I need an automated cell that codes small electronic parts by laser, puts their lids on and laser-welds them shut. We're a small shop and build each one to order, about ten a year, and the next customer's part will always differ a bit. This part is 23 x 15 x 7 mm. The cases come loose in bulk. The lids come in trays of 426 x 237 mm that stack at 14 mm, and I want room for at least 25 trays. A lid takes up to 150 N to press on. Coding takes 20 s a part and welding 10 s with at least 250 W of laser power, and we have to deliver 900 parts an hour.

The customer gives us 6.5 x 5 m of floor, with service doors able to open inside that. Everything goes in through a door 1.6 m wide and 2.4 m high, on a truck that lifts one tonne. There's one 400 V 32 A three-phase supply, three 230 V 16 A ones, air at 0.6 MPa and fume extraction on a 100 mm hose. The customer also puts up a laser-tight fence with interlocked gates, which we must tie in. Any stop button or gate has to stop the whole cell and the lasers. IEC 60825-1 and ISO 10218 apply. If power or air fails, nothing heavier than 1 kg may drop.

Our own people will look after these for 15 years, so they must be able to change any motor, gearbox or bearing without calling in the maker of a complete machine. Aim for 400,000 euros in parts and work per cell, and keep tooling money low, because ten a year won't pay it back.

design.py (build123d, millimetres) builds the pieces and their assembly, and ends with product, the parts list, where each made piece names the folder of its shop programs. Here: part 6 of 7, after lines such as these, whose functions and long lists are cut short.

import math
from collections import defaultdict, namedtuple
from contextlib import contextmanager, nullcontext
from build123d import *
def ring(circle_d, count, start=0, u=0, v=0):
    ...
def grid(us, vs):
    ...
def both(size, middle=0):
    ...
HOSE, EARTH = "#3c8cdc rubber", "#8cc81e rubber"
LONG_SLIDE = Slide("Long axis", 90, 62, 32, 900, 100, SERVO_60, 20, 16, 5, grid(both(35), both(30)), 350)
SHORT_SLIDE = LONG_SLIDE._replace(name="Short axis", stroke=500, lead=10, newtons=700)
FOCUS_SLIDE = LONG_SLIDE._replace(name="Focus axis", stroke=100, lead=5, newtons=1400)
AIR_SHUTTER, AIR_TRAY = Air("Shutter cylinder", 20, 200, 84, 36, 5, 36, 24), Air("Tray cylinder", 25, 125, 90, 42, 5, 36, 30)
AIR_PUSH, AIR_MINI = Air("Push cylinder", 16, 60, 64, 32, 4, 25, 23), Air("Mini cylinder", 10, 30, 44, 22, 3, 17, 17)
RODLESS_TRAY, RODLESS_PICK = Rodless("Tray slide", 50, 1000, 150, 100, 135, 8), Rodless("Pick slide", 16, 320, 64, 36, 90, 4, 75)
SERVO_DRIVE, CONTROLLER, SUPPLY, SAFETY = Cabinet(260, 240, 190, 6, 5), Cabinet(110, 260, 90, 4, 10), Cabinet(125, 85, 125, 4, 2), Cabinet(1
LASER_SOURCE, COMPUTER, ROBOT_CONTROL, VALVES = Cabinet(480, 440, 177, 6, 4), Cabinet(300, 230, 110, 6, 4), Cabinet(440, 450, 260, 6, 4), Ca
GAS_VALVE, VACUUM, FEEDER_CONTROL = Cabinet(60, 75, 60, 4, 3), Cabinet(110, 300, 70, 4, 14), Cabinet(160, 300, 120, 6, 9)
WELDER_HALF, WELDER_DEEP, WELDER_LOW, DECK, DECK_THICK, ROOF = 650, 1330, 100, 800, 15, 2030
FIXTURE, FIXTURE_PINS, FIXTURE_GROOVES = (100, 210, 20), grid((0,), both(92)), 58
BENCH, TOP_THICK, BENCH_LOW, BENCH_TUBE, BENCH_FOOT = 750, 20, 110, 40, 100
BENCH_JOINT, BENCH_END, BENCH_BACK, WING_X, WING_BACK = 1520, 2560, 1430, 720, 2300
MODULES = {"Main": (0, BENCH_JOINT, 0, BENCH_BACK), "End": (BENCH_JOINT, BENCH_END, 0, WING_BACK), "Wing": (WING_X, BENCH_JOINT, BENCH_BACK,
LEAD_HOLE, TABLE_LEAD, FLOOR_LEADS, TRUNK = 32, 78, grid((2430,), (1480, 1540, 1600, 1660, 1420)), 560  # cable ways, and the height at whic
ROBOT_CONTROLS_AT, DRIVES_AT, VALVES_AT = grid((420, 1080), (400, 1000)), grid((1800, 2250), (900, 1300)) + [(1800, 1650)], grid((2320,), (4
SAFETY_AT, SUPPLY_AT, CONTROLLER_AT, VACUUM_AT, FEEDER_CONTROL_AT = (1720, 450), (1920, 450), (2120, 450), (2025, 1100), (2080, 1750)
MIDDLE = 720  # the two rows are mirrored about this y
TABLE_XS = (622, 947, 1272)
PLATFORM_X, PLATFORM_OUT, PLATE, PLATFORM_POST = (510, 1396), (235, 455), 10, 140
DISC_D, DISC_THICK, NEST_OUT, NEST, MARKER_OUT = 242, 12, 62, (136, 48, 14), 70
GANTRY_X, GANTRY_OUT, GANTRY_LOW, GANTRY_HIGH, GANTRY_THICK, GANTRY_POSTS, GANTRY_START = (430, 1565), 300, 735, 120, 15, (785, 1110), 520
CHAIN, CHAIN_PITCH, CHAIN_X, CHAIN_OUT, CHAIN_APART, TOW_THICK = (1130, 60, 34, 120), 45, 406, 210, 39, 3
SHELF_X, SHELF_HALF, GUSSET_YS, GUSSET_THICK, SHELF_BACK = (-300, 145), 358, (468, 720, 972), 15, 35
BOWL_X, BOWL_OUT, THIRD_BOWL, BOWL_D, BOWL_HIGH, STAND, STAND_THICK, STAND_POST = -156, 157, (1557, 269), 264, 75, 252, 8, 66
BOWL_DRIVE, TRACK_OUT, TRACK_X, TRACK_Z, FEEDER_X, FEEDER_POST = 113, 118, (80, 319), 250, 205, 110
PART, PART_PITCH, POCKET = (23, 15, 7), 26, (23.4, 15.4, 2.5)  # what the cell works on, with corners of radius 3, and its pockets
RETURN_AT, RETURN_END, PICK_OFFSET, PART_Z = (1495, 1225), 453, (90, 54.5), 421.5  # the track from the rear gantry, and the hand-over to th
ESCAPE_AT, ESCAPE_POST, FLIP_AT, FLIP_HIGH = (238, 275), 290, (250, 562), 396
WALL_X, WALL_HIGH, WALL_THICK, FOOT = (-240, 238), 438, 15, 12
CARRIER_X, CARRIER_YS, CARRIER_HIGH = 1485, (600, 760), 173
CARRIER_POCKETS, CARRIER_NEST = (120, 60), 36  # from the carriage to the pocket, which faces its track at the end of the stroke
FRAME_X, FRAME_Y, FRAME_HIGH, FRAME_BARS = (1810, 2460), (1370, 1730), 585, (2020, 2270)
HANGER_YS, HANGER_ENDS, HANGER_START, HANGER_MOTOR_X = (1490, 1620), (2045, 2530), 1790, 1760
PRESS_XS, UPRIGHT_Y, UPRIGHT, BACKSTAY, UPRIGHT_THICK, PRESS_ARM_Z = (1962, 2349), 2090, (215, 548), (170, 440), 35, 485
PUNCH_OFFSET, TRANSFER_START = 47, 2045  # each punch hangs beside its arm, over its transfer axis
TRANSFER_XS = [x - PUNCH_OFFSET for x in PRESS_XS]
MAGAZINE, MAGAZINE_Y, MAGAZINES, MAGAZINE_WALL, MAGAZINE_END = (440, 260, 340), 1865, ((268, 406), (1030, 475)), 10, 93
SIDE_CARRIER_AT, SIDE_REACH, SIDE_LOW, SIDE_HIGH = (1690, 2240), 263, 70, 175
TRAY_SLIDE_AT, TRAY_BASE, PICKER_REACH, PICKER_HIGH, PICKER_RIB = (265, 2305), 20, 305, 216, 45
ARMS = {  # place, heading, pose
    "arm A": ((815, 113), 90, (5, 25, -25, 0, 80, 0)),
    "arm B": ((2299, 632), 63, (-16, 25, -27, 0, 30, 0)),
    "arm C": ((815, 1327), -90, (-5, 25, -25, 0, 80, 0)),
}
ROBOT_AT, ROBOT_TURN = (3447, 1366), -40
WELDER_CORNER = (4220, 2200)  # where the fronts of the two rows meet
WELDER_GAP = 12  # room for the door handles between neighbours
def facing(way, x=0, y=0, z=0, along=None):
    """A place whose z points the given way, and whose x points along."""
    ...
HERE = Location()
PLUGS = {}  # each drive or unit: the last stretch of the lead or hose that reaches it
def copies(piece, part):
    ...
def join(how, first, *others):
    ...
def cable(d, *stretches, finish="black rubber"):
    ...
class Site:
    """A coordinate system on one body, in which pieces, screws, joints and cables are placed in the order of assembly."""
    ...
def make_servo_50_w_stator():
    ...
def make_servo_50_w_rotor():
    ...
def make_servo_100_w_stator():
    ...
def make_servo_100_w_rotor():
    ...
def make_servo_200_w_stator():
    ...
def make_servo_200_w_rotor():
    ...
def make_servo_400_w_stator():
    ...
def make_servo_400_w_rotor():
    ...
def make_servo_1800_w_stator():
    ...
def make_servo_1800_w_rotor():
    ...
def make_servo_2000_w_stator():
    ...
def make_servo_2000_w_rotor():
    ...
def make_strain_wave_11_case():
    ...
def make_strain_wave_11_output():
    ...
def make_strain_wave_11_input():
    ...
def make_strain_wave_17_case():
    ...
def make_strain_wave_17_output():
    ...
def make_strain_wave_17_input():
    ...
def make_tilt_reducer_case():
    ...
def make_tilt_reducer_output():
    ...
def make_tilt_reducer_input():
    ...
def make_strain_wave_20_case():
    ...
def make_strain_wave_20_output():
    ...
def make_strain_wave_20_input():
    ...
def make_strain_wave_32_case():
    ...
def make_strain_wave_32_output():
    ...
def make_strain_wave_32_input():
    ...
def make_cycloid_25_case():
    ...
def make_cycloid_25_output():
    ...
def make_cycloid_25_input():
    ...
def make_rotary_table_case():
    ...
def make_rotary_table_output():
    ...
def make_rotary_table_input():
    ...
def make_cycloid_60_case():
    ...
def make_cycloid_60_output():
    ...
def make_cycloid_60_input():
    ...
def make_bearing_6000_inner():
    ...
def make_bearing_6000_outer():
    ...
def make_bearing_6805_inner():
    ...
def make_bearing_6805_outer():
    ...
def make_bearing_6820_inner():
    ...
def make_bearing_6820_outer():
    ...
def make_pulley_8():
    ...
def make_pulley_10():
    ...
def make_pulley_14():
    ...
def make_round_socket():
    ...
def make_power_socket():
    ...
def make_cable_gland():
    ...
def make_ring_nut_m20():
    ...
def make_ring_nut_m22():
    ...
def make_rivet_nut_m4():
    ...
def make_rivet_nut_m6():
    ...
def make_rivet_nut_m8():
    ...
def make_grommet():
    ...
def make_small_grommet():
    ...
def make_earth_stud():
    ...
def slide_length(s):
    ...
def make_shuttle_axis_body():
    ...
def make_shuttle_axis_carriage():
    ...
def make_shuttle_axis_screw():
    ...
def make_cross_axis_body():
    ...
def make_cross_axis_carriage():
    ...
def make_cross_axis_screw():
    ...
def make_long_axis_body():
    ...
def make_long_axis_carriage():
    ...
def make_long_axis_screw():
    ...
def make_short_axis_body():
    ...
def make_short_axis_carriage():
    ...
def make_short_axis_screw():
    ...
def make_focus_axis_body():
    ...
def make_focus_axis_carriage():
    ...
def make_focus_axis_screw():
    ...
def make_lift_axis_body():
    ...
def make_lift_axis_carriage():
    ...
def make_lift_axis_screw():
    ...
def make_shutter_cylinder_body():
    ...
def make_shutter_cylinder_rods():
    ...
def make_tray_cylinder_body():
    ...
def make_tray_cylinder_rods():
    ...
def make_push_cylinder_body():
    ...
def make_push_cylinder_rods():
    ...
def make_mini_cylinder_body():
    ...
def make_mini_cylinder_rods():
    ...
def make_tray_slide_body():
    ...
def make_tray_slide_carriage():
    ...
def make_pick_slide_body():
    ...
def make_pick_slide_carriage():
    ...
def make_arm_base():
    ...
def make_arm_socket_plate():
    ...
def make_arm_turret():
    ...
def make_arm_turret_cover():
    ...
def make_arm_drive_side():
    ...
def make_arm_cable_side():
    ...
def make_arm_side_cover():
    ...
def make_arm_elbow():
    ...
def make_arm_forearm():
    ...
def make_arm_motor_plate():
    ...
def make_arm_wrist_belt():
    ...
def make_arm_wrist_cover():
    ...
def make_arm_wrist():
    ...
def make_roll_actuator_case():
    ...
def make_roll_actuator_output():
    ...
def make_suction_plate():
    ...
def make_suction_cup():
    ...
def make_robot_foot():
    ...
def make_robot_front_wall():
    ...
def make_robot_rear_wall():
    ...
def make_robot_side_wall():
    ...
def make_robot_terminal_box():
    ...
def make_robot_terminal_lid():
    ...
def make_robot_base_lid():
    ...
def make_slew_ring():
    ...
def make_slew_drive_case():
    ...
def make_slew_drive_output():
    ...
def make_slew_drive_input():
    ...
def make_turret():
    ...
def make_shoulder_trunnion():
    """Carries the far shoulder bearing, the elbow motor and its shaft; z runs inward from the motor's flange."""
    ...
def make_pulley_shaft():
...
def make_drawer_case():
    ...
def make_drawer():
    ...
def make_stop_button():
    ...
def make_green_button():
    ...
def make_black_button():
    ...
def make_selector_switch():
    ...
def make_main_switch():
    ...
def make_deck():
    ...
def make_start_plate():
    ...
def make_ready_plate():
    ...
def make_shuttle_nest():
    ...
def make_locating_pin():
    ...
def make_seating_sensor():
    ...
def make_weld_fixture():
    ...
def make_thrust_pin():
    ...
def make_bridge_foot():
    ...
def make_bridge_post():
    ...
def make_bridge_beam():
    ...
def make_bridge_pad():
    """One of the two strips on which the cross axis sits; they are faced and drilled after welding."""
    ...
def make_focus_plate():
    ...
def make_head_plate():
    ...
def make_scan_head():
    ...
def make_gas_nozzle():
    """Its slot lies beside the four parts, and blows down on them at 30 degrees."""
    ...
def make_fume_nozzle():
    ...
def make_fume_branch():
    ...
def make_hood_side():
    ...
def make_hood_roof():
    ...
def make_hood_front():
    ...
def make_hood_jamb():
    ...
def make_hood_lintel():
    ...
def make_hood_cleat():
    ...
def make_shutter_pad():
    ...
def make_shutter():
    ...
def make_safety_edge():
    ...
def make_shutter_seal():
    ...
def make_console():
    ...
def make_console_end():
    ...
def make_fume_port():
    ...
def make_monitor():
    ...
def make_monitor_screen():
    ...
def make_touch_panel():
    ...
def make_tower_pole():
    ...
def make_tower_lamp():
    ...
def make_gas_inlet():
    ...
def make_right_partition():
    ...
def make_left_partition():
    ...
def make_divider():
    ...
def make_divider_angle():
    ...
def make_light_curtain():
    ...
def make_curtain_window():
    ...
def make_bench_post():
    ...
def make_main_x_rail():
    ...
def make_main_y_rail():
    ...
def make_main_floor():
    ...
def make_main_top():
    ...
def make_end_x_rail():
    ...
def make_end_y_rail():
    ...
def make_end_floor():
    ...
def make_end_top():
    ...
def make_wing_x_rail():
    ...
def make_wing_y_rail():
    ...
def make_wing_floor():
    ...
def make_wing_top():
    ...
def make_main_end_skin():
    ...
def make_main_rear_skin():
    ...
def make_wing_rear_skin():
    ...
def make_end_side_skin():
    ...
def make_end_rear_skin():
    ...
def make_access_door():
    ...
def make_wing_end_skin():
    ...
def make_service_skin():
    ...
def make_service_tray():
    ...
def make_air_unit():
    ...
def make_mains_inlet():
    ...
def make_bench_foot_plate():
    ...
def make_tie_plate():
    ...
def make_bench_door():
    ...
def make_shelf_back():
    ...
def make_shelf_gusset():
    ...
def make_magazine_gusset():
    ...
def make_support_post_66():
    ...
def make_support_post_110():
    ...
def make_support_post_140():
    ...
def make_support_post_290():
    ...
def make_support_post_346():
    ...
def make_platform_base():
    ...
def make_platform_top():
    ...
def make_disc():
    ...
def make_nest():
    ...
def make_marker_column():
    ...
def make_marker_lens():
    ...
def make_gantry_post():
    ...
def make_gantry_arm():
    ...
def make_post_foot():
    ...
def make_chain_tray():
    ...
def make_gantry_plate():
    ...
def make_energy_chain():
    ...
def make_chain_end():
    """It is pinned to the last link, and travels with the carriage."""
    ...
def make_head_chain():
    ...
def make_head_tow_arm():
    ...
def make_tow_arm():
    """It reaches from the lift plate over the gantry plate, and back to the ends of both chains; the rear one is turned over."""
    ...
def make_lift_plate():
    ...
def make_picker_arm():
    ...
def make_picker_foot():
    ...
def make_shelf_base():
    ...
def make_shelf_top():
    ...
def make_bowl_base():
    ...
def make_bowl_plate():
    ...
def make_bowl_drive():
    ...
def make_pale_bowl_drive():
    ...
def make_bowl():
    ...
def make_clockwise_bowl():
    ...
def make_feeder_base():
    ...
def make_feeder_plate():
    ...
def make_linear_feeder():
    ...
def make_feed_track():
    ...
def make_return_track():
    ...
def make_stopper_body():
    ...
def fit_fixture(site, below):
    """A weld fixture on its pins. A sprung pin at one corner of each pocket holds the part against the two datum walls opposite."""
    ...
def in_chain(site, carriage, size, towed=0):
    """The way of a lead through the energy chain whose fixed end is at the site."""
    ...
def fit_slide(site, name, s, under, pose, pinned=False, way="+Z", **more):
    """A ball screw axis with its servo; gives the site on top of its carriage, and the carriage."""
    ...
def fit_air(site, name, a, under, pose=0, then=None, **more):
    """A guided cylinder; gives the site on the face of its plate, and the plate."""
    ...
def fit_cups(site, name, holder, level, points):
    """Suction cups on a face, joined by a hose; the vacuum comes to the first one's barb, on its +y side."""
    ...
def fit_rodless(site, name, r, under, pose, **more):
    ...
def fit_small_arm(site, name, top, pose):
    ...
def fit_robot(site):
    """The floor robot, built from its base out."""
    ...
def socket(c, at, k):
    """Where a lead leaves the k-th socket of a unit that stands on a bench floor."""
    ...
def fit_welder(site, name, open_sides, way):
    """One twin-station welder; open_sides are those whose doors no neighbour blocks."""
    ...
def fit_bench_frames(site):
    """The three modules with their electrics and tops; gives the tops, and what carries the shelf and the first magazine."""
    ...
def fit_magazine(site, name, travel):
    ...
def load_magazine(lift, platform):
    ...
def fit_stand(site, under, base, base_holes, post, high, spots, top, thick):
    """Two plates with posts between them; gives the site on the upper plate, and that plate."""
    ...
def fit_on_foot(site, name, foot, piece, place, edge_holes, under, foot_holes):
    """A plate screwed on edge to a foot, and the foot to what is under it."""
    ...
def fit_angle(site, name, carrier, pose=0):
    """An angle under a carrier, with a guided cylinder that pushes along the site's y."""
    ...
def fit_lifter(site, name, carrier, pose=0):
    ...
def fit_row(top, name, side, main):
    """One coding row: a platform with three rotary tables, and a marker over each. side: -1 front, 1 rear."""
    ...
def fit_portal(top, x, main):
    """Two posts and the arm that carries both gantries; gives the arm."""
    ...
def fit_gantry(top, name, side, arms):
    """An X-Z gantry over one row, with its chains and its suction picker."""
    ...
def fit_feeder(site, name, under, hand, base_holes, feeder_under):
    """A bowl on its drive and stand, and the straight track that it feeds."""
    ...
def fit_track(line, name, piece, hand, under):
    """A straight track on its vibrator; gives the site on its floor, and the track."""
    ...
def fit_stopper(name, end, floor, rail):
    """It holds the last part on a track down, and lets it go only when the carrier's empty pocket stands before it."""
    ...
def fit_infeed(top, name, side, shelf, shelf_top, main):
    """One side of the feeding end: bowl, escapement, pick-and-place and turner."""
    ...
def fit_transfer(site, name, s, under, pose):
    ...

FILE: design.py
def fit_overhead(top, end):
    """The open frame with two hanging axes, each with a suction picker."""
    half, under = BENCH_TUBE / 2, FRAME_HIGH - BENCH_TUBE
    xs, ys = (FRAME_X[0] + half, FRAME_X[1] - half), (FRAME_Y[0] + half, FRAME_Y[1] - half)
    with top.aside("overhead frame", travel=150):
        front = top.put("Frame beam", facing("+X", FRAME_X[0], ys[0], under + half))
        bars = [top.weld("Frame bar", facing("+Y", x, ys[0] + half, under + half), "+Y", front) for x in (xs[0], *FRAME_BARS, xs[1])]
        beams, feet = (front, top.weld("Frame beam", facing("+X", FRAME_X[0], ys[1], under + half), "+Y", *bars)), []
        for y, beam, way in zip(ys, beams, ("-Y", "+Y")):
            legs = [top.weld("Frame leg", Pos(x, y, FOOT), "-Z", beam) for x in xs]
            top.weld("Frame brace", facing("+X", xs[0] + half, y, under - 115), way, *legs)
            feet += [(x, y, top.weld("Frame foot", Pos(x, y, 0), "-Z", leg)) for x, leg in zip(xs, legs)]
        for y, beam in zip(ys, beams):
            for x, way in zip(FRAME_X, ("-X", "+X")):
                join("press", top.put("Frame plug", facing(way, x, y, under + half), way, 20), beam)
        for n, y, piece, s, far, pose in zip((1, 2), HANGER_YS, ("Short hanger", "Long hanger"), (FOCUS_SLIDE, SHORT_SLIDE), (1, 3), (50, 200)):
            plate = top.put(piece, Pos(0, y, under), "-Z")
            for bar in (bars[0], bars[far]):
                top.screw(6, plate, bar, "-Z", under - PLATE, grid((bar.place.position.X,), both(16, y)), PLATE, "Flat")
            table, carriage = fit_slide(top.at(facing("-Z", HANGER_MOTOR_X + slide_length(s), y, under - PLATE, "-X")), f"overhead {n} X", s, plate, pose)
            fit_lifter(table.at(facing("+Y", 27, 0, 0, "-X")), f"overhead {n} Z", carriage)
    for x, y, foot in feet:
        top.screw(8, foot, end, "+Z", FOOT, grid((x,), both(38, y)), FOOT, singly=True, then=(50 if x > xs[0] else -50, 0, 0))


def fit_press(top, n, x, end):
    """Two uprights on a foot, and an arm with a press cylinder over the transfer axis."""
    own = top.at(Pos(x, UPRIGHT_Y, 0))
    with own.aside(f"press {n}", travel=150):
        foot = own.put("Press foot")
        upright = own.put(("Upright", "Blue upright")[n - 1], Pos(0, 0, FOOT))
        own.screw(8, foot, upright, "-Z", 0, grid(both(70), (UPRIGHT_THICK / 2,)), FOOT, "Flat")
        arm = own.put(("Blue press arm", "Press arm")[n - 1], Pos(0, 0, PRESS_ARM_Z + FOOT), "-Y")
        own.screw(8, upright, arm, "+Y", UPRIGHT_THICK - 24, grid(both(32), (PRESS_ARM_Z + FOOT + 10,)), UPRIGHT_THICK - 24, sunk=24)
        stay = own.put(("Backstay", "Pink backstay")[n - 1], Pos(-85, 75, FOOT))
        own.screw(8, foot, stay, "-Z", 0, grid(both(55, -85), (75 + UPRIGHT_THICK / 2,)), FOOT, "Flat")
        tip, rods = fit_angle(own.at(facing("+Y", AIR_TRAY.thick / 2 + 1 - PUNCH_OFFSET, -205, PRESS_ARM_Z + FOOT)), f"press {n}", arm)
        tip.screw_in("Press punch", rods, "+Z", 0, [(0, 0)], 8, 10)
    own.screw(8, foot, end, "+Z", FOOT, ((-155, 20), (-155, 132), (115, 132), (115, 60)), FOOT)


def fit_tray_picker(top, wing):
    """The rodless slide along the magazines, with its jib and suction picker."""
    own = top.at(Pos(*TRAY_SLIDE_AT, 0))
    base = own.bolt("Tray slide base", HERE, wing, 6, grid((520, 810, 1100), (-58, -22)), TRAY_BASE, kind="Flat")
    table, carriage = fit_rodless(own.at(Pos(0, 0, TRAY_BASE)), "tray slide", RODLESS_TRAY, base, 452)
    with table.aside("tray picker"):
        plate = table.put("Picker base")
        columns = {y: table.put("Picker column", Pos(0, y, FOOT)) for y in (-45, 10)}
        jib = table.put("Picker jib", Pos(0, 0, FOOT + PICKER_HIGH))
        for y, column in columns.items():
            table.screw(6, plate, column, "-Z", 0, grid(both(25), (y,)), FOOT, "Flat")
            table.screw(6, jib, column, "+Z", 2 * FOOT + PICKER_HIGH, grid(both(25), (y,)), FOOT, "Flat")
        rib = table.put("Picker rib", Pos(-PICKER_RIB, 0, FOOT + PICKER_HIGH), "-X")
        table.screw(6, jib, rib, "+Z", 2 * FOOT + PICKER_HIGH, grid((-PICKER_RIB,), (-80, -195)), FOOT, "Flat")
        fit_lifter(table.at(facing("+X", 0, -PICKER_REACH, FOOT + PICKER_HIGH, "+Y") * Rot(180, 0, 0)), "tray lift", jib, 35)
    table.screw(6, plate, carriage, "+Z", FOOT, grid(both(50), both(68)), FOOT, bite=8, singly=True)


def fit_side_carrier(top, end):
    """Its cups take lids from the top tray of the second magazine, and lay them on the parts on the tray shuttle."""
    table, carriage = fit_slide(top.at(Pos(*SIDE_CARRIER_AT) * Rot(0, 0, -90)), "side carrier", SHORT_SLIDE, end, 60)
    own = table.at(Rot(0, 0, 90))
    arm = fit_on_foot(table, "side arm", "Post foot", "Side arm", Pos(0, 0, FOOT) * Rot(0, 0, 90), grid((0,), both(20)), carriage, grid(both(24), both(24)))
    tip, rods = fit_air(own.at(facing("-Y", -SIDE_REACH, -WALL_THICK / 2, FOOT + SIDE_LOW, "-Z")), "side lift", AIR_PUSH, arm)
    fit_cups(tip, "side lift", rods, 0, grid(both(PART_PITCH / 2), (0,)))


def fit_bench(site):
    tops, shelf_gussets, magazine_gussets = fit_bench_frames(site)
    top, (main, end, wing) = site.at(Pos(0, 0, BENCH)), tops.values()
    own = site.at(Pos(MAGAZINES[0][0], MAGAZINE_Y, MAGAZINES[0][1]))
    plate, *elevator = fit_magazine(own, "magazine 1", 400)
    for y, bracket in zip((35, MAGAZINE[1] - 35), magazine_gussets):
        own.screw(6, plate, bracket, "+Z", 0, grid((100, 380), (y,)), PLATE, "Flat", then=(0, 0, 400))
    load_magazine(*elevator)
    for name, (at, heading, pose) in ARMS.items():
        fit_small_arm(top.at(Pos(*at) * Rot(0, 0, heading)), name, end if at[0] > BENCH_JOINT else main, pose)
    for name, side in (("front", -1), ("rear", 1)):
        fit_row(top, name, side, main)

    holders = [(bracket, grid((-250, -80), (y - MIDDLE,))) for y, bracket in zip(GUSSET_YS, shelf_gussets)] + [(main, grid((70,), both(200)))]
    posts = grid((SHELF_X[0] + 14, 100), both(SHELF_HALF - 14)) + [(SHELF_X[0] + 14, 0), (100, 0)]
    shelf, shelf_top = fit_stand(top.at(Pos(0, MIDDLE, 0)), holders, "Shelf base", holders, "Flat", PLATFORM_POST, posts, "Shelf top", PLATE)
    for name, side in (("front", -1), ("rear", 1)):
        fit_infeed(top, name, side, shelf, shelf_top, main)
    for n, (y, pocket) in enumerate(zip(CARRIER_YS, CARRIER_POCKETS), 1):
        own = top.at(Pos(CARRIER_X + 165, y, 0))
        wall = fit_on_foot(own, f"carrier {n} wall", "Wall foot", "Carrier wall", Pos(-165, 0, FOOT), grid(both(30), (0,)), end, grid(both(60), both(24))[::3])
        own = top.at(Pos(CARRIER_X, y, FOOT + CARRIER_HIGH))
        strip = own.bolt("Carrier strip", HERE, wall, 5, grid((60, 230, 400), (0,)), PLATE, kind="Flat")
        table, carriage = fit_rodless(own.at(Pos(0, 0, PLATE)), f"carrier {n}", RODLESS_PICK, strip, 190)
        table.bolt("Carrier nest", Rot(0, 0, 180 * (n - 1)) * Pos(pocket, 0), carriage, 4, grid(both(20, -pocket), both(20)), FOOT, kind="Flat")

    fit_stopper("third", TRACK_X[1], *fit_feeder(top.at(Pos(*THIRD_BOWL) * Rot(0, 0, 90)), "third", [], 1, [(end, [(0, -70)]), (main, [(0, 70)])], end))
    fit_stopper("return", RETURN_END, *fit_track(top.at(Pos(*RETURN_AT) * Rot(0, 0, -90)), "return", "Return track", 1, main))
    arms = [fit_portal(top, x, main) for x in GANTRY_POSTS]
    for name, side in (("front", -1), ("rear", 1)):
        fit_gantry(top, name + " gantry", side, arms)

    fit_overhead(top, end)
    for n, x in enumerate(TRANSFER_XS, 1):
        fit_transfer(top.at(Pos(x, TRANSFER_START, 0) * Rot(0, 0, -90)), f"transfer {n}", LONG_SLIDE, end, 130 if n == 1 else 860)
    fit_transfer(top.at(Pos(1490, 1670, 0) * Rot(0, 0, 180)), "tray shuttle", SHORT_SLIDE, wing, 100)
    fit_side_carrier(top, end)
    for n, x in enumerate(PRESS_XS, 1):
        fit_press(top, n, x, end)
    fit_tray_picker(top, wing)
    for x, y, count in ((2012, 653, 1), (2325, 137, 1), (2482, 136, 3)):
        top.screw_in("Locating pin", end, "+Z", 0, [(x + u, y + v) for u, v in FIXTURE_PINS], 5, 8)
        below = end
        for k in range(count):
            below = fit_fixture(top.at(Pos(x, y, k * FIXTURE[2])), below)
    return tops

def wire_bench(site, tops):
    """Leads and hoses from the units in the bench, up through its top, to every drive and cup; and along the floor to the robot and the welders."""
    air = {"finish": HOSE}
    servos = iter([socket(SERVO_DRIVE, at, k) for at in DRIVES_AT for k in range(1, SERVO_DRIVE.sockets)])
    valves = iter([socket(VALVES, at, k) for at in VALVES_AT for k in range(2, VALVES.sockets)])
    vacuum = iter([socket(VACUUM, VACUUM_AT, k) for k in range(2, VACUUM.sockets)])
    feeders = iter([socket(FEEDER_CONTROL, FEEDER_CONTROL_AT, k) for k in range(2, FEEDER_CONTROL.sockets)])
    mains, plc = (lambda k: socket(SAFETY, SAFETY_AT, k)), (lambda k: socket(CONTROLLER, CONTROLLER_AT, k))
    through, plug = defaultdict(int), lambda name: Vector(PLUGS[name][0][1])

    def across(start, end):
        """Up from a socket, and over the units toward a place."""
        if end[0] < BENCH_JOINT and (start[1] < BENCH_BACK) != (end[1] < BENCH_BACK):  # round the end of the main module's rear skin
            corner = (BENCH_JOINT + 40, max(BENCH_BACK - 150, end[1]), TRUNK)
            return across(start, corner) + across(corner, end)[1:]
        way = (Vector(end[:2]) - Vector(start[:2])).normalized()
        bend = min(90, math.dist(start[:2], end[:2]) / 3)
        return site.run((*start, "+Z"), *[(*tuple(Vector(at[:2]) + way * shift)[:2], TRUNK, tuple(way)) for at, shift in ((start, bend), (end, -bend))])

    def link(d, start, end, **look):
        cable(d, across(start, end), site.run((*end, "-Z")), **look)

    def feed(d, start, at, *stretches, **look):
        if not through[at]:
            module = next(name for name, (x0, x1, y0, y1) in MODULES.items() if x0 < at[0] < x1 and y0 < at[1] < y1)
            site.grommet("Grommet", LEAD_HOLE, tops[module], "+Z", BENCH, at, TOP_THICK)
        x, y = ring(LEAD_HOLE / 2 + 2, 6, 30, *at)[through[at] % 6] if d < 8 else at
        through[at] += 1
        cable(d, across(start, at), site.run((x, y, TRUNK + 90, "+Z"), (x, y, BENCH, "+Z")), *stretches, **look)

    def slider(at, way, name):
        """24 V by way of the safety block, and the field bus."""
        feed(6, mains(1), at, way, PLUGS[name])
        feed(4, plc(9), at, way, PLUGS[name])

    def to_skin(d, start, name):
        behind = plug(name) - Vector(PLUGS[name][0][2]) * 50
        cable(d, across(start, tuple(behind)), PLUGS[name])

    cable(16, site.run((1905, 127, 296, "+Y"), (1640, 330, 480, "+Y"), (1640, 2000, 500, "+Y")), PLUGS["main switch"])
    to_skin(16, mains(0), "main switch")
    for name in (*(module + " stop" for module in MODULES), "fence"):
        to_skin(6, mains(5), name)
    link(8, mains(4), socket(FEEDER_CONTROL, FEEDER_CONTROL_AT, 0))
    link(6, plc(8), socket(FEEDER_CONTROL, FEEDER_CONTROL_AT, 1))
    cable(8, site.run((1653, 80, 318, "-X"), (1575, 130, 340, "+Y"), (1900, 290, 420, "+X"), (*socket(VALVES, VALVES_AT[0], 0), "-Z")), **air)
    cable(5, site.run((1743, 80, 325, "+X"), (1790, 60, 340, "+X"), (2030, 70, 350, "+X"), (2020, 300, 380, "+Y"), (*mains(1), "-Z")))
    link(8, mains(1), socket(SUPPLY, SUPPLY_AT, 0))
    link(6, socket(SUPPLY, SUPPLY_AT, 1), plc(0))
    link(6, plc(1), mains(1))
    cable(6, across(mains(4), tuple(plug("fan") - Vector(0, 100))), PLUGS["fan"])
    for module in MODULES:
        x, y, _ = plug(module + " frame")
        cable(4, across(mains(0), (max(x, BENCH_JOINT + 80), y)), PLUGS[module + " frame"], finish=EARTH)
    banks = ((VALVES, VALVES_AT[0]), (VALVES, VALVES_AT[1]), (VACUUM, VACUUM_AT))
    for bank in banks:
        link(6, plc(2), socket(*bank, 1))
    for bank in banks[1:]:
        link(8, socket(*banks[0], 0), socket(*bank, 0), **air)
    for c, spots in ((SERVO_DRIVE, DRIVES_AT), (ROBOT_CONTROL, ROBOT_CONTROLS_AT)):
        for at in spots:
            link(10, mains(2), socket(c, at, 0))
            link(6, plc(3), socket(c, at, c is ROBOT_CONTROL))
    for name, control in zip(("arm A", "arm C", "arm B"), ROBOT_CONTROLS_AT):
        for d, start, end, look in ((14, socket(ROBOT_CONTROL, control, 2), name, {}), (4, next(vacuum), name + " cups", air)):
            feed(d, start, (round(plug(end).X), round(plug(end).Y)), PLUGS[end][1:], **look)

    for name, side in (("front", -1), ("rear", 1)):
        out, outward = lambda distance: MIDDLE + side * distance, (0, side, 0)
        for n, x in enumerate(TABLE_XS, 1):
            y = out(sum(PLATFORM_OUT) / 2) + TABLE_LEAD
            feed(8, next(servos), (x, y), site.run((x, y, BENCH + 50, "+Z")), PLUGS[f"{name} table {n}"])
            feed(12, mains(3), (x, out(MARKER_OUT)))
            feed(6, plc(7), (x, out(MARKER_OUT)))  # code, trigger and done
        mast, lift, cups = site.run((1162, out(8), 900, "+Z"), (1162, out(8), 1380, "+Z")), plug(name + " gantry Z"), plug(name + " gantry cups")
        feed(7, next(servos), (1162, MIDDLE), mast, site.run((1200, out(8), 1474, "+X"), (1580, out(60), 1474, "+X"), (1694, out(380), 1490, outward), (1694, out(415), 1525, "+Z")), PLUGS[name + " gantry X"])
        carriage = Site(body=name + " gantry X")
        chains = [site.run((1100, out(8), 1425, "-X"), (700, out(8), 1425, "-X"), (420, out(8), 1474, "-X"), (345, out(distance - 60), 1514, outward))
                  + in_chain(site.at(Pos(CHAIN_X, out(distance), BENCH + GANTRY_LOW + FOOT)), carriage.body, CHAIN)
                  + carriage.run((CHAIN_X - 30, out(distance), 1622, "+Z"), (CHAIN_X + 40, out(CHAIN_OUT), 1632, "+X"), (lift.X - 60, out(320), 1680, "+Z")) for distance in both(CHAIN_APART, CHAIN_OUT)]
        feed(7, next(servos), (1162, MIDDLE), mast, chains[0], carriage.run((lift.X - 45, out(460), 1840, outward)), PLUGS[name + " gantry Z"])
        down = [(lift.X - 48, out(440), 1680, "-Z"), (lift.X - 46, out(432), 1200, "-Z"), (lift.X - 46, out(400), cups.Z + 8, (1, -side, -1))]
        feed(4, next(vacuum), (1162, MIDDLE), mast, chains[1], Site(body=name + " gantry Z").run(*down), PLUGS[name + " gantry cups"], **air)
        at = (175, out(178))
        for unit in (" bowl", " track"):
            feed(6, next(feeders), at, site.run((170, out(190), 900, "+Z"), (125, out(197), 932, "-X")), PLUGS[name + unit])
        slider(at, site.run((260, out(130), 900, "+Z"), (250, out(135), 1280, "+Z"), (100, out(140), 1385, "-X"), (-240, out(200), 1395, "-X")), name + " pick X")
        over, carried = site.run((280, out(185), 900, "+Z"), (280, out(185), 1340, "+Z"), (60, out(200), 1400, (-1, 0, 1))), Site(body=name + " pick X")
        feed(6, next(valves), at, over, carried.run((-100, out(230), 1480, "-X"), (-125, out(265), 1345, "-Z")), PLUGS[name + " pick Z"], **air)
        feed(4, next(vacuum), at, over, carried.run((-70, out(230), 1480, "-X"), (-60, out(250), 1280, "-Z")), PLUGS[name + " pick cups"], **air)
        for unit, distance in ((" turner push", 605), (" turner", 490), (" turner jaws", 450)):
            feed(6, next(valves), (312, out(FLIP_AT[1])), site.run((304, out(FLIP_AT[1]), 1195, "+Z"), (265, out(distance), 1240, (-1, 0, 0))), PLUGS[name + unit], **air)
    for unit in ("third bowl", "third track"):
        feed(6, next(feeders), (1595, 440), PLUGS[unit])
    feed(6, next(feeders), (1610, 1020), PLUGS["return track"])
    for n in (1, 2):
        slider((1440, 680), site.run((1440, 680, 1010, "+Z")), f"carrier {n}")
    for name, at in (("third stopper", (1595, 440)), ("return stopper", (1610, 1020))):
        rising = site.run((*at, BENCH + 300, "+Z"))
        feed(4, next(valves), at, rising, PLUGS[name], **air)
        feed(3, plc(9), at, rising, PLUGS[name])
    feed(8, next(servos), (1610, 1440), site.run((1610, 1440, BENCH + 60, "+Z")), PLUGS["side carrier"])
    arch = site.run((1590, 1900, 1000, "+Z"), (1600, 1960, 1250, "+Y"))
    feed(6, next(valves), (1590, 1900), arch, PLUGS["side lift"], **air)
    feed(4, next(vacuum), (1590, 1900), arch, Site(body="side carrier").run((1440, plug("side lift").Y - 60, 1000, "-Z")), PLUGS["side lift cups"], **air)
    for name, shift in (("transfer 1", (55, 0)), ("transfer 2", (55, 0)), ("tray shuttle", (75, 60))):
        x, y = round(plug(name).X) + shift[0], round(plug(name).Y) + shift[1]
        feed(8, next(servos), (x, y), site.run((x, y, BENCH + 95, "+Z")), PLUGS[name])
    for n, y in enumerate(HANGER_YS, 1):
        riser = site.run((1798, 1390, 1080, "+Z"))
        feed(7, next(servos), (1780, 1390), riser, site.run((1690, y - 30, 1150, (-1, 1, 0))), PLUGS[f"overhead {n} X"])
        feed(6, next(valves), (1780, 1390), riser, site.run((1760, y - 10, 1140, "+Y")), PLUGS[f"overhead {n} Z"], **air)
        feed(4, next(vacuum), (1780, 1390), site.run((1770, y - 40, 980, "+Y")), PLUGS[f"overhead {n} Z cups"], **air)
    for n, x in enumerate(PRESS_XS, 1):
        feed(6, next(valves), (x + 80, 2055), site.run((x + 80, 2075, 1180, "+Z"), (x + 40, 1970, 1225, "-X"), (x - 95, 1940, 1170, "-Y")), PLUGS[f"press {n}"], **air)
    feed(6, next(valves), (1455, 2195), site.run((1490, 2260, 815, "+Y")), PLUGS["tray slide"], **air)
    feed(5, plc(9), (1455, 2195), site.run((1500, 2260, 815, "+Y")), PLUGS["tray slide"])
    trailing = site.run((1380, 2205, 790, "-X")) + Site(body="tray slide").run((900, 2205, 800, "-X"), (870, 2200, 1060, "+Z"), (865, 2050, 1080, "-Y"))
    feed(6, next(valves), (1455, 2195), trailing, Site(body="tray slide").run((850, 1925, 1060, "-Z")), PLUGS["tray lift"], **air)
    feed(4, next(vacuum), (1455, 2195), trailing, Site(body="tray slide").run((865, 1950, 900, "-Z")), PLUGS["tray lift cups"], **air)
    cable(7, across(next(servos), (1620, 1995)), site.run((1500, 1995, 372, "-X"), (1080, 2045, 372, "-X")), PLUGS["magazine 2 elevator"])
    cable(7, across(next(servos), (1620, 1950)), site.run((1500, 1950, 311, "-X"), (1100, 1950, 311, "-X"), (760, 1995, 311, "-X"), (690, 1995, 311, "-X"), (320, 2045, 303, "-X")), PLUGS["magazine 1 elevator"])

    def down(start, n, x=0, y=0):
        """From a socket through one of the grommets in the floor."""
        return across(start, FLOOR_LEADS[n]) + site.run(*[(FLOOR_LEADS[n][0] + x, FLOOR_LEADS[n][1] + y, z, "-Z") for z in (380, 80)])

    to_robot = site.run((2560, 1440, 14, "+X"), (3000, 1390, 14, "+X"))
    cable(22, down(socket(ROBOT_CONTROL, ROBOT_CONTROLS_AT[3], 2), 0), to_robot, PLUGS["robot power"])
    for x, end in zip(both(5), PLUGS["robot encoders"]):
        cable(8, down(socket(ROBOT_CONTROL, ROBOT_CONTROLS_AT[3], 3), 4, x), to_robot, end)
    cable(6, down(next(valves), 4, 0, 9), to_robot, PLUGS["gripper"], **air)
    behind = ((2600, 1800, 8, (1, 1, 0)), (3000, 2750, 8, "+X"), (4220, 2750, 8, "+X"), (4800, 2250, 8, "-Y"), (4900, 1300, 8, "-Y"))
    for n, count, beside in zip((1, 2, 3), (2, 4, 5), ring(14, 3)):
        cable(8, down(plc(3 + n), 1, *beside), site.run(*behind[:count]), PLUGS[f"welder {n}"])
        cable(8, down(mains(6), 3, *beside), site.run(*behind[:count]), PLUGS[f"welder {n} stop"])
        cable(8, down(socket(VALVES, VALVES_AT[1], 0), 2, *beside), site.run(*behind[:count]), PLUGS[f"welder {n} air"], **air)


# ---------------------------------------------------------------- the cell

cell = Site()
bench_tops = fit_bench(cell)
with cell.aside("floor robot"):
    fit_robot(cell.at(Pos(*ROBOT_AT) * Rot(0, 0, ROBOT_TURN)))
corner = cell.at(Pos(*WELDER_CORNER))
fit_welder(corner.at(Pos(-WELDER_HALF, 0)), "welder 1", (-1, 1), "+Y")
fit_welder(corner.at(Pos(0, -WELDER_HALF) * Rot(0, 0, -90)), "welder 2", (-1,), "+Y")
fit_welder(corner.at(Pos(0, -3 * WELDER_HALF - WELDER_GAP) * Rot(0, 0, -90)), "welder 3", (1,), "+X")
wire_bench(cell, bench_tops)


# ---------------------------------------------------------------- one work cycle


def angles(name, *values):
    return {f"{name} {n}": value for n, value in enumerate(values, 1)}


def side_arms(*values):
    """Arms A and C work as each other's mirror image."""
    return angles("arm A", *values) | angles("arm C", *(value * hand for value, hand in zip(values, (-1, 1, 1, -1, 1, -1))))


def welders(**axes):
    stations = {"shutter": ("shutter 1", "shutter 2"), "Y": ("Y1", "Y2")}
    return {f"welder {n} {joint}": value for n in (1, 2, 3) for axis, value in axes.items() for joint in stations.get(axis, (axis,))}


def rows(**axes):
    return {f"{row} {joint.replace('_', ' ')}": value for row in ("front", "rear") for joint, value in axes.items()}


def tables(angle):
    return rows(table_1=angle, table_2=angle, table_3=angle)


def jaws(opening):
    return {"gripper": opening, "gripper second jaw": opening}


def pairs(**axes):
    """The same move for numbers 1 and 2 of a kind."""
    return {kind.replace("_n", f" {n}").replace("_", " "): value for n in (1, 2) for kind, value in axes.items()}


def stoppers(down):
    return {"third stopper": down, "return stopper": down}


FOLDED = side_arms(0, -80, 80, 0, 0, 0)
OVER_TRANSFER, AT_TRANSFER = angles("robot", 6.95, 58.01, -40.02, 0, -10.99, 142.95), angles("robot", 6.95, 58.97, -37.19, 0, -14.78, 142.95)
OVER_STATION, AT_STATION = angles("robot", 110.72, 98.67, -99.51, 0, 7.84, -23.28), angles("robot", 110.72, 97.59, -93.95, 0, 3.35, -23.28)  # the farthest of the six
OVER_CARRIER, AT_CARRIER = angles("arm B", 121.1, 19.5, 5.5, 0, 37, -11.9), angles("arm B", 121.1, 22.5, 10.1, 0, 29.4, -11.9)
OVER_FIXTURE, AT_FIXTURE = angles("arm B", 42.65, 33.8, 12.5, 0, 15.7, 89.65), angles("arm B", 42.65, 40.5, 10.7, 0, 10.8, 89.65)
BY_TURNER, AT_TURNER = side_arms(55.6, 15.5, 5.7, 122.7, -44.3, -38.4), side_arms(53.7, 28.8, -16.1, 110, -46.5, -23.5)
OVER_NEST, AT_NEST = side_arms(37, -31.6, 59.2, 0, -17.6, 42), side_arms(37, -25.4, 67.5, 0, -32.1, 42)
CYCLE = (
    (0.6, OVER_CARRIER | jaws(8) | welders(shutter=-200, Z=40) | FOLDED | rows(pick_X=171.5) | pairs(carrier_n=-190) | {"tray lift": -35, "side lift": 54}),
    (0.8, OVER_TRANSFER | side_arms(62, -80, 80, 0, 0, 0) | rows(pick_Z=28, gantry_Z=-48) | stoppers(4)
     | {"tray slide": -326, "side lift": 0, "transfer 1": 342, "overhead 1 X": -44, "overhead 2 X": -181}),
    (0.6, AT_TRANSFER | welders(Y=-500) | rows(pick_Z=0, gantry_Z=60) | pairs(carrier_n=130) | {"tray lift": 81, "side carrier": 415.5, "tray shuttle": -81, "overhead 1 Z": 111}),
    (0.5, jaws(-2) | AT_CARRIER | rows(pick_X=280, gantry_X=650) | {"tray lift": -35, "side lift": 6, "overhead 1 Z": 0}),
    (0.5, OVER_TRANSFER | OVER_CARRIER | tables(180) | rows(pick_Z=28) | {"tray slide": 435, "side lift": 0, "transfer 1": -1, "magazine 1 elevator": -14}),
    (0.6, angles("robot", 25, 30, -35, 0, 10, 100) | rows(pick_Z=0) | {"side carrier": 0}),
    (1.0, OVER_STATION | rows(gantry_Z=-48) | {"press 1": 119, "tray lift": 12}),
    (0.6, AT_STATION | OVER_FIXTURE | rows(pick_X=0, gantry_Z=60, turner_push=58) | {"press 1": 0, "tray shuttle": 350, "tray lift": -35}),
    (0.4, jaws(8) | AT_FIXTURE | rows(turner_jaw_1=-2, turner_jaw_2=-2, gantry_X=840) | {"tray slide": 0}),
    (0.5, OVER_STATION | OVER_FIXTURE | BY_TURNER | rows(turner_push=0) | {"magazine 2 elevator": -14}),
    (0.7, angles("robot", 70, 30, -40, 30, 10, 0) | angles("arm B", 10, -10, 0, 60, 0, 0) | welders(Y=0, X=520) | rows(turner=90) | {"transfer 2": -518, "welder 2 X": -520}),  # the middle welder's cross axis is turned round
    (0.4, AT_TURNER | welders(shutter=0) | {"overhead 2 Z": 111}),
    (0.9, angles("robot", 0, 0, 0, 0, 0, 0) | jaws(0) | side_arms(52, -60, 75, 0, 0, 0) | angles("arm B", 0, 0, 0, 0, 0, 0) | rows(turner_jaw_1=0, turner_jaw_2=0) | {"overhead 2 Z": 0}),
    (0.4, OVER_NEST | welders(Z=0) | {"transfer 2": -731}),
    (0.3, AT_NEST | rows(turner=0) | {"press 2": 119}),
    (0.5, FOLDED | {"press 2": 0, "tray lift": 0}),
    (0.8, welders(X=0) | tables(0) | rows(gantry_X=0) | pairs(carrier_n=0, transfer_n=0)),
    (0.5, side_arms(0, 0, 0, 0, 0, 0) | rows(gantry_Z=0)),
)

if __name__ == "__main__":
    assembly = Compound(children=[
        *copies("Servo 50 W stator", make_servo_50_w_stator()),  # Servo 50 W stator
        *copies("Servo 50 W rotor", make_servo_50_w_rotor()),  # Servo 50 W rotor
        *copies("Servo 100 W stator", make_servo_100_w_stator()),  # Servo 100 W stator
        *copies("Servo 100 W rotor", make_servo_100_w_rotor()),  # Servo 100 W rotor
        *copies("Servo 200 W stator", make_servo_200_w_stator()),  # Servo 200 W stator
        *copies("Servo 200 W rotor", make_servo_200_w_rotor()),  # Servo 200 W rotor
        *copies("Servo 400 W stator", make_servo_400_w_stator()),  # Servo 400 W stator
        *copies("Servo 400 W rotor", make_servo_400_w_rotor()),  # Servo 400 W rotor
        *copies("Servo 1800 W stator", make_servo_1800_w_stator()),  # Servo 1800 W stator
        *copies("Servo 1800 W rotor", make_servo_1800_w_rotor()),  # Servo 1800 W rotor
        *copies("Servo 2000 W stator", make_servo_2000_w_stator()),  # Servo 2000 W stator
        *copies("Servo 2000 W rotor", make_servo_2000_w_rotor()),  # Servo 2000 W rotor
        *copies("Strain wave 11 case", make_strain_wave_11_case()),  # Strain wave 11 case
        *copies("Strain wave 11 output", make_strain_wave_11_output()),  # Strain wave 11 output
        *copies("Strain wave 11 input", make_strain_wave_11_input()),  # Strain wave 11 input
        *copies("Strain wave 17 case", make_strain_wave_17_case()),  # Strain wave 17 case
        *copies("Strain wave 17 output", make_strain_wave_17_output()),  # Strain wave 17 output
        *copies("Strain wave 17 input", make_strain_wave_17_input()),  # Strain wave 17 input
        *copies("Tilt reducer case", make_tilt_reducer_case()),  # Tilt reducer case
        *copies("Tilt reducer output", make_tilt_reducer_output()),  # Tilt reducer output
        *copies("Tilt reducer input", make_tilt_reducer_input()),  # Tilt reducer input
        *copies("Strain wave 20 case", make_strain_wave_20_case()),  # Strain wave 20 case
        *copies("Strain wave 20 output", make_strain_wave_20_output()),  # Strain wave 20 output
        *copies("Strain wave 20 input", make_strain_wave_20_input()),  # Strain wave 20 input
        *copies("Strain wave 32 case", make_strain_wave_32_case()),  # Strain wave 32 case
        *copies("Strain wave 32 output", make_strain_wave_32_output()),  # Strain wave 32 output
        *copies("Strain wave 32 input", make_strain_wave_32_input()),  # Strain wave 32 input
        *copies("Cycloid 25 case", make_cycloid_25_case()),  # Cycloid 25 case
        *copies("Cycloid 25 output", make_cycloid_25_output()),  # Cycloid 25 output
        *copies("Cycloid 25 input", make_cycloid_25_input()),  # Cycloid 25 input
        *copies("Rotary table case", make_rotary_table_case()),  # Rotary table case
        *copies("Rotary table output", make_rotary_table_output()),  # Rotary table output
        *copies("Rotary table input", make_rotary_table_input()),  # Rotary table input
        *copies("Cycloid 60 case", make_cycloid_60_case()),  # Cycloid 60 case
        *copies("Cycloid 60 output", make_cycloid_60_output()),  # Cycloid 60 output
        *copies("Cycloid 60 input", make_cycloid_60_input()),  # Cycloid 60 input
        *copies("Bearing 6000 inner", make_bearing_6000_inner()),  # Bearing 6000 inner
        *copies("Bearing 6000 outer", make_bearing_6000_outer()),  # Bearing 6000 outer
        *copies("Bearing 6805 inner", make_bearing_6805_inner()),  # Bearing 6805 inner
        *copies("Bearing 6805 outer", make_bearing_6805_outer()),  # Bearing 6805 outer
        *copies("Bearing 6820 inner", make_bearing_6820_inner()),  # Bearing 6820 inner
        *copies("Bearing 6820 outer", make_bearing_6820_outer()),  # Bearing 6820 outer
        *copies("Pulley 8", make_pulley_8()),  # Pulley 8
        *copies("Pulley 10", make_pulley_10()),  # Pulley 10
        *copies("Pulley 14", make_pulley_14()),  # Pulley 14
        *copies("Round socket", make_round_socket()),  # Round socket
        *copies("Power socket", make_power_socket()),  # Power socket
        *copies("Cable gland", make_cable_gland()),  # Cable gland
        *copies("Ring nut M20", make_ring_nut_m20()),  # Ring nut M20
        *copies("Ring nut M22", make_ring_nut_m22()),  # Ring nut M22
        *copies("Rivet nut M4", make_rivet_nut_m4()),  # Rivet nut M4
        *copies("Rivet nut M6", make_rivet_nut_m6()),  # Rivet nut M6
        *copies("Rivet nut M8", make_rivet_nut_m8()),  # Rivet nut M8
        *copies("Grommet", make_grommet()),  # Grommet
        *copies("Small grommet", make_small_grommet()),  # Small grommet
        *copies("Earth stud", make_earth_stud()),  # Earth stud
        *copies("Shuttle axis body", make_shuttle_axis_body()),  # Shuttle axis body
        *copies("Shuttle axis carriage", make_shuttle_axis_carriage()),  # Shuttle axis carriage
        *copies("Shuttle axis screw", make_shuttle_axis_screw()),  # Shuttle axis screw
        *copies("Cross axis body", make_cross_axis_body()),  # Cross axis body
        *copies("Cross axis carriage", make_cross_axis_carriage()),  # Cross axis carriage
        *copies("Cross axis screw", make_cross_axis_screw()),  # Cross axis screw
        *copies("Long axis body", make_long_axis_body()),  # Long axis body
        *copies("Long axis carriage", make_long_axis_carriage()),  # Long axis carriage
        *copies("Long axis screw", make_long_axis_screw()),  # Long axis screw
        *copies("Short axis body", make_short_axis_body()),  # Short axis body
        *copies("Short axis carriage", make_short_axis_carriage()),  # Short axis carriage
        *copies("Short axis screw", make_short_axis_screw()),  # Short axis screw
        *copies("Focus axis body", make_focus_axis_body()),  # Focus axis body
        *copies("Focus axis carriage", make_focus_axis_carriage()),  # Focus axis carriage
        *copies("Focus axis screw", make_focus_axis_screw()),  # Focus axis screw
        *copies("Lift axis body", make_lift_axis_body()),  # Lift axis body
        *copies("Lift axis carriage", make_lift_axis_carriage()),  # Lift axis carriage
        *copies("Lift axis screw", make_lift_axis_screw()),  # Lift axis screw
        *copies("Shutter cylinder body", make_shutter_cylinder_body()),  # Shutter cylinder body
        *copies("Shutter cylinder rods", make_shutter_cylinder_rods()),  # Shutter cylinder rods
        *copies("Tray cylinder body", make_tray_cylinder_body()),  # Tray cylinder body
        *copies("Tray cylinder rods", make_tray_cylinder_rods()),  # Tray cylinder rods
        *copies("Push cylinder body", make_push_cylinder_body()),  # Push cylinder body
        *copies("Push cylinder rods", make_push_cylinder_rods()),  # Push cylinder rods
        *copies("Mini cylinder body", make_mini_cylinder_body()),  # Mini cylinder body
        *copies("Mini cylinder rods", make_mini_cylinder_rods()),  # Mini cylinder rods
        *copies("Tray slide body", make_tray_slide_body()),  # Tray slide body
        *copies("Tray slide carriage", make_tray_slide_carriage()),  # Tray slide carriage
        *copies("Pick slide body", make_pick_slide_body()),  # Pick slide body
        *copies("Pick slide carriage", make_pick_slide_carriage()),  # Pick slide carriage
        *copies("Arm base", make_arm_base()),  # Arm base
        *copies("Arm socket plate", make_arm_socket_plate()),  # Arm socket plate
        *copies("Arm turret", make_arm_turret()),  # Arm turret
        *copies("Arm turret cover", make_arm_turret_cover()),  # Arm turret cover
        *copies("Arm drive side", make_arm_drive_side()),  # Arm drive side
        *copies("Arm cable side", make_arm_cable_side()),  # Arm cable side
        *copies("Arm side cover", make_arm_side_cover()),  # Arm side cover
        *copies("Arm elbow", make_arm_elbow()),  # Arm elbow
        *copies("Arm forearm", make_arm_forearm()),  # Arm forearm
        *copies("Arm motor plate", make_arm_motor_plate()),  # Arm motor plate
        *copies("Arm wrist belt", make_arm_wrist_belt()),  # Arm wrist belt
        *copies("Arm wrist cover", make_arm_wrist_cover()),  # Arm wrist cover
        *copies("Arm wrist", make_arm_wrist()),  # Arm wrist
        *copies("Roll actuator case", make_roll_actuator_case()),  # Roll actuator case
        *copies("Roll actuator output", make_roll_actuator_output()),  # Roll actuator output
        *copies("Suction plate", make_suction_plate()),  # Suction plate
        *copies("Suction cup", make_suction_cup()),  # Suction cup
        *copies("Robot foot", make_robot_foot()),  # Robot foot
        *copies("Robot front wall", make_robot_front_wall()),  # Robot front wall
        *copies("Robot rear wall", make_robot_rear_wall()),  # Robot rear wall
        *copies("Robot side wall", make_robot_side_wall()),  # Robot side wall
        *copies("Robot terminal box", make_robot_terminal_box()),  # Robot terminal box
        *copies("Robot terminal lid", make_robot_terminal_lid()),  # Robot terminal lid
        *copies("Robot base lid", make_robot_base_lid()),  # Robot base lid
        *copies("Slew ring", make_slew_ring()),  # Slew ring
        *copies("Slew drive case", make_slew_drive_case()),  # Slew drive case
        *copies("Slew drive output", make_slew_drive_output()),  # Slew drive output
        *copies("Slew drive input", make_slew_drive_input()),  # Slew drive input
        *copies("Turret", make_turret()),  # Turret
        *copies("Shoulder trunnion", make_shoulder_trunnion()),  # Shoulder trunnion
        *copies("Pulley shaft", make_pulley_shaft()),  # Pulley shaft
        *copies("Lower arm", make_lower_arm()),  # Lower arm
        *copies("Lower arm cover", make_lower_arm_cover()),  # Lower arm cover
        *copies("Elbow cap", make_elbow_cap()),  # Elbow cap
        *copies("Elbow belt", make_elbow_belt()),  # Elbow belt
        *copies("Idler hub", make_idler_hub()),  # Idler hub
        *copies("Idler roller", make_idler_roller()),  # Idler roller
        *copies("Elbow lug", make_elbow_lug()),  # Elbow lug
        *copies("Elbow housing", make_elbow_housing()),  # Elbow housing
        *copies("Elbow bulkhead", make_elbow_bulkhead()),  # Elbow bulkhead
        *copies("Elbow motor plate", make_elbow_motor_plate()),  # Elbow motor plate
        *copies("Roll pinion", make_roll_pinion()),  # Roll pinion
        *copies("Tilt pinion", make_tilt_pinion()),  # Tilt pinion
        *copies("Flange pinion", make_flange_pinion()),  # Flange pinion
        *copies("Roll wheel", make_roll_wheel()),  # Roll wheel
        *copies("Tilt wheel", make_tilt_wheel()),  # Tilt wheel
        *copies("Flange wheel", make_flange_wheel()),  # Flange wheel
        *copies("Tilt shaft", make_tilt_shaft()),  # Tilt shaft
        *copies("Flange shaft", make_flange_shaft()),  # Flange shaft
        *copies("Shaft support", make_shaft_support()),  # Shaft support
        *copies("Forearm tube", make_forearm_tube()),  # Forearm tube
        *copies("Forearm flange", make_forearm_flange()),  # Forearm flange
        *copies("Wrist fork", make_wrist_fork()),  # Wrist fork
        *copies("Mitre case", make_mitre_case()),  # Mitre case
        *copies("Mitre outer input", make_mitre_outer_input()),  # Mitre outer input
        *copies("Mitre inner input", make_mitre_inner_input()),  # Mitre inner input
        *copies("Mitre tilt output", make_mitre_tilt_output()),  # Mitre tilt output
        *copies("Mitre flange output", make_mitre_flange_output()),  # Mitre flange output
        *copies("Wrist belt", make_wrist_belt()),  # Wrist belt
        *copies("Wrist idler hub", make_wrist_idler_hub()),  # Wrist idler hub
        *copies("Wrist idler roller", make_wrist_idler_roller()),  # Wrist idler roller
        *copies("Wrist cover", make_wrist_cover()),  # Wrist cover
        *copies("Tilt housing", make_tilt_housing()),  # Tilt housing
        *copies("Wrist trunnion", make_wrist_trunnion()),  # Wrist trunnion
        *copies("Wrist idler shaft", make_wrist_idler_shaft()),  # Wrist idler shaft
        *copies("Flange gearbox case", make_flange_gearbox_case()),  # Flange gearbox case
        *copies("Flange gearbox output", make_flange_gearbox_output()),  # Flange gearbox output
        *copies("Flange gearbox input", make_flange_gearbox_input()),  # Flange gearbox input
        *copies("Gripper adapter", make_gripper_adapter()),  # Gripper adapter
        *copies("Gripper body", make_gripper_body()),  # Gripper body
        *copies("Gripper jaw", make_gripper_jaw()),  # Gripper jaw
        *copies("Gripper finger", make_gripper_finger()),  # Gripper finger
        *copies("Hinge fixed", make_hinge_fixed()),  # Hinge fixed
        *copies("Hinge moving", make_hinge_moving()),  # Hinge moving
        *copies("Butt hinge fixed", make_butt_hinge_fixed()),  # Butt hinge fixed
        *copies("Butt hinge moving", make_butt_hinge_moving()),  # Butt hinge moving
        *copies("Flush pull", make_flush_pull()),  # Flush pull
        *copies("Door lock", make_door_lock()),  # Door lock
        *copies("Lock barrel", make_lock_barrel()),  # Lock barrel
        *copies("Lock cam", make_lock_cam()),  # Lock cam
        *copies("Lock keeper", make_lock_keeper()),  # Lock keeper
        *copies("Door switch", make_door_switch()),  # Door switch
        *copies("Magnetic catch", make_magnetic_catch()),  # Magnetic catch
        *copies("Filter fan", make_filter_fan()),  # Filter fan
        *copies("Levelling foot", make_levelling_foot()),  # Levelling foot
        *copies("Swivel caster", make_swivel_caster()),  # Swivel caster
        *copies("Levelling caster", make_levelling_caster()),  # Levelling caster
        *copies("Servo drive", make_servo_drive()),  # Servo drive
        *copies("Controller", make_controller()),  # Controller
        *copies("Power supply", make_power_supply()),  # Power supply
        *copies("Safety block", make_safety_block()),  # Safety block
        *copies("Bench safety block", make_bench_safety_block()),  # Bench safety block
        *copies("Vacuum bank", make_vacuum_bank()),  # Vacuum bank
        *copies("Feeder controller", make_feeder_controller()),  # Feeder controller
        *copies("Gas valve", make_gas_valve()),  # Gas valve
        *copies("Laser source", make_laser_source()),  # Laser source
        *copies("Computer", make_computer()),  # Computer
        *copies("Robot controller", make_robot_controller()),  # Robot controller
        *copies("Valve bank", make_valve_bank()),  # Valve bank
        *copies("Interface board", make_interface_board()),  # Interface board
        *copies("Board spacer", make_board_spacer()),  # Board spacer
        *copies("Welder post", make_welder_post()),  # Welder post
        *copies("Welder cross rail", make_welder_cross_rail()),  # Welder cross rail
        *copies("Welder side rail", make_welder_side_rail()),  # Welder side rail
        *copies("Welder short rail", make_welder_short_rail()),  # Welder short rail
        *copies("Welder foot plate", make_welder_foot_plate()),  # Welder foot plate
        *copies("Welder side skin", make_welder_side_skin()),  # Welder side skin
        *copies("Welder rear skin", make_welder_rear_skin()),  # Welder rear skin
        *copies("Welder fascia", make_welder_fascia()),  # Welder fascia
        *copies("Knee liner", make_knee_liner()),  # Knee liner
        *copies("Knee roof", make_knee_roof()),  # Knee roof
        *copies("Button tray", make_button_tray()),  # Button tray
        *copies("Button flap", make_button_flap()),  # Button flap
        *copies("Welder floor", make_welder_floor()),  # Welder floor
        *copies("Back plate", make_back_plate()),  # Back plate
        *copies("Upper door", make_upper_door()),  # Upper door
        *copies("Door frame", make_door_frame()),  # Door frame
        *copies("Lock cover", make_lock_cover()),  # Lock cover
        *copies("Door seal", make_door_seal()),  # Door seal
        *copies("Vent door", make_vent_door()),  # Vent door
        *copies("Service door", make_service_door()),  # Service door
        *copies("Drawer case", make_drawer_case()),  # Drawer case
        *copies("Drawer", make_drawer()),  # Drawer
        *copies("Stop button", make_stop_button()),  # Stop button
        *copies("Green button", make_green_button()),  # Green button
        *copies("Black button", make_black_button()),  # Black button

        *copies("Selector switch", make_selector_switch()),  # Selector switch
        *copies("Main switch", make_main_switch()),  # Main switch
        *copies("Deck", make_deck()),  # Deck
        *copies("Start plate", make_start_plate()),  # Start plate
        *copies("Ready plate", make_ready_plate()),  # Ready plate
        *copies("Shuttle nest", make_shuttle_nest()),  # Shuttle nest
        *copies("Locating pin", make_locating_pin()),  # Locating pin
        *copies("Seating sensor", make_seating_sensor()),  # Seating sensor
        *copies("Weld fixture", make_weld_fixture()),  # Weld fixture
        *copies("Thrust pin", make_thrust_pin()),  # Thrust pin
        *copies("Bridge foot", make_bridge_foot()),  # Bridge foot
        *copies("Bridge post", make_bridge_post()),  # Bridge post
        *copies("Bridge beam", make_bridge_beam()),  # Bridge beam
        *copies("Bridge pad", make_bridge_pad()),  # Bridge pad
        *copies("Focus plate", make_focus_plate()),  # Focus plate
        *copies("Head plate", make_head_plate()),  # Head plate
        *copies("Scan head", make_scan_head()),  # Scan head
        *copies("Gas nozzle", make_gas_nozzle()),  # Gas nozzle
        *copies("Fume nozzle", make_fume_nozzle()),  # Fume nozzle
        *copies("Fume branch", make_fume_branch()),  # Fume branch
        *copies("Hood side", make_hood_side()),  # Hood side
        *copies("Hood roof", make_hood_roof()),  # Hood roof
        *copies("Hood front", make_hood_front()),  # Hood front
        *copies("Hood jamb", make_hood_jamb()),  # Hood jamb
        *copies("Hood lintel", make_hood_lintel()),  # Hood lintel
        *copies("Hood cleat", make_hood_cleat()),  # Hood cleat
        *copies("Shutter pad", make_shutter_pad()),  # Shutter pad
        *copies("Shutter", make_shutter()),  # Shutter
        *copies("Safety edge", make_safety_edge()),  # Safety edge
        *copies("Shutter seal", make_shutter_seal()),  # Shutter seal
        *copies("Console", make_console()),  # Console
        *copies("Console end", make_console_end()),  # Console end
        *copies("Fume port", make_fume_port()),  # Fume port
        *copies("Monitor", make_monitor()),  # Monitor
        *copies("Monitor screen", make_monitor_screen()),  # Monitor screen
        *copies("Touch panel", make_touch_panel()),  # Touch panel
        *copies("Tower pole", make_tower_pole()),  # Tower pole
        *copies("Tower lamp", make_tower_lamp()),  # Tower lamp
        *copies("Gas inlet", make_gas_inlet()),  # Gas inlet
        *copies("Right partition", make_right_partition()),  # Right partition
        *copies("Left partition", make_left_partition()),  # Left partition
        *copies("Divider", make_divider()),  # Divider
        *copies("Divider angle", make_divider_angle()),  # Divider angle
        *copies("Light curtain", make_light_curtain()),  # Light curtain
        *copies("Curtain window", make_curtain_window()),  # Curtain window
        *copies("Bench post", make_bench_post()),  # Bench post
        *copies("Main x rail", make_main_x_rail()),  # Main x rail
        *copies("Main y rail", make_main_y_rail()),  # Main y rail
        *copies("Main floor", make_main_floor()),  # Main floor
        *copies("Main top", make_main_top()),  # Main top
        *copies("End x rail", make_end_x_rail()),  # End x rail
        *copies("End y rail", make_end_y_rail()),  # End y rail
        *copies("End floor", make_end_floor()),  # End floor
        *copies("End top", make_end_top()),  # End top
        *copies("Wing x rail", make_wing_x_rail()),  # Wing x rail
        *copies("Wing y rail", make_wing_y_rail()),  # Wing y rail
        *copies("Wing floor", make_wing_floor()),  # Wing floor
        *copies("Wing top", make_wing_top()),  # Wing top
        *copies("Main end skin", make_main_end_skin()),  # Main end skin
        *copies("Main rear skin", make_main_rear_skin()),  # Main rear skin
        *copies("Wing rear skin", make_wing_rear_skin()),  # Wing rear skin
        *copies("End side skin", make_end_side_skin()),  # End side skin
        *copies("End rear skin", make_end_rear_skin()),  # End rear skin
        *copies("Access door", make_access_door()),  # Access door
        *copies("Wing end skin", make_wing_end_skin()),  # Wing end skin
        *copies("Service skin", make_service_skin()),  # Service skin
        *copies("Service tray", make_service_tray()),  # Service tray
        *copies("Air unit", make_air_unit()),  # Air unit
        *copies("Mains inlet", make_mains_inlet()),  # Mains inlet
        *copies("Bench foot plate", make_bench_foot_plate()),  # Bench foot plate
        *copies("Tie plate", make_tie_plate()),  # Tie plate
        *copies("Bench door", make_bench_door()),  # Bench door
        *copies("Shelf back", make_shelf_back()),  # Shelf back
        *copies("Shelf gusset", make_shelf_gusset()),  # Shelf gusset
        *copies("Magazine gusset", make_magazine_gusset()),  # Magazine gusset
        *copies("Support post 66", make_support_post_66()),  # Support post 66
        *copies("Support post 110", make_support_post_110()),  # Support post 110
        *copies("Support post 140", make_support_post_140()),  # Support post 140
        *copies("Support post 290", make_support_post_290()),  # Support post 290
        *copies("Support post 346", make_support_post_346()),  # Support post 346
        *copies("Platform base", make_platform_base()),  # Platform base
        *copies("Platform top", make_platform_top()),  # Platform top
        *copies("Disc", make_disc()),  # Disc
        *copies("Nest", make_nest()),  # Nest
        *copies("Marker column", make_marker_column()),  # Marker column
        *copies("Marker lens", make_marker_lens()),  # Marker lens
        *copies("Gantry post", make_gantry_post()),  # Gantry post
        *copies("Gantry arm", make_gantry_arm()),  # Gantry arm
        *copies("Post foot", make_post_foot()),  # Post foot
        *copies("Chain tray", make_chain_tray()),  # Chain tray
        *copies("Gantry plate", make_gantry_plate()),  # Gantry plate
        *copies("Energy chain", make_energy_chain()),  # Energy chain
        *copies("Chain end", make_chain_end()),  # Chain end
        *copies("Head chain", make_head_chain()),  # Head chain
        *copies("Head tow arm", make_head_tow_arm()),  # Head tow arm
        *copies("Tow arm", make_tow_arm()),  # Tow arm
        *copies("Lift plate", make_lift_plate()),  # Lift plate
        *copies("Picker arm", make_picker_arm()),  # Picker arm
        *copies("Picker foot", make_picker_foot()),  # Picker foot
        *copies("Shelf base", make_shelf_base()),  # Shelf base
        *copies("Shelf top", make_shelf_top()),  # Shelf top
        *copies("Bowl base", make_bowl_base()),  # Bowl base
        *copies("White bowl base", make_bowl_base()),  # White bowl base
        *copies("Bowl plate", make_bowl_plate()),  # Bowl plate
        *copies("White bowl plate", make_bowl_plate()),  # White bowl plate
        *copies("Bowl drive", make_bowl_drive()),  # Bowl drive
        *copies("Pale bowl drive", make_pale_bowl_drive()),  # Pale bowl drive
        *copies("Bowl", make_bowl()),  # Bowl
        *copies("Clockwise bowl", make_clockwise_bowl()),  # Clockwise bowl
        *copies("Feeder base", make_feeder_base()),  # Feeder base
        *copies("Feeder plate", make_feeder_plate()),  # Feeder plate
        *copies("Linear feeder", make_linear_feeder()),  # Linear feeder
        *copies("Feed track", make_feed_track()),  # Feed track
        *copies("Return track", make_return_track()),  # Return track
        *copies("Stopper body", make_stopper_body()),  # Stopper body
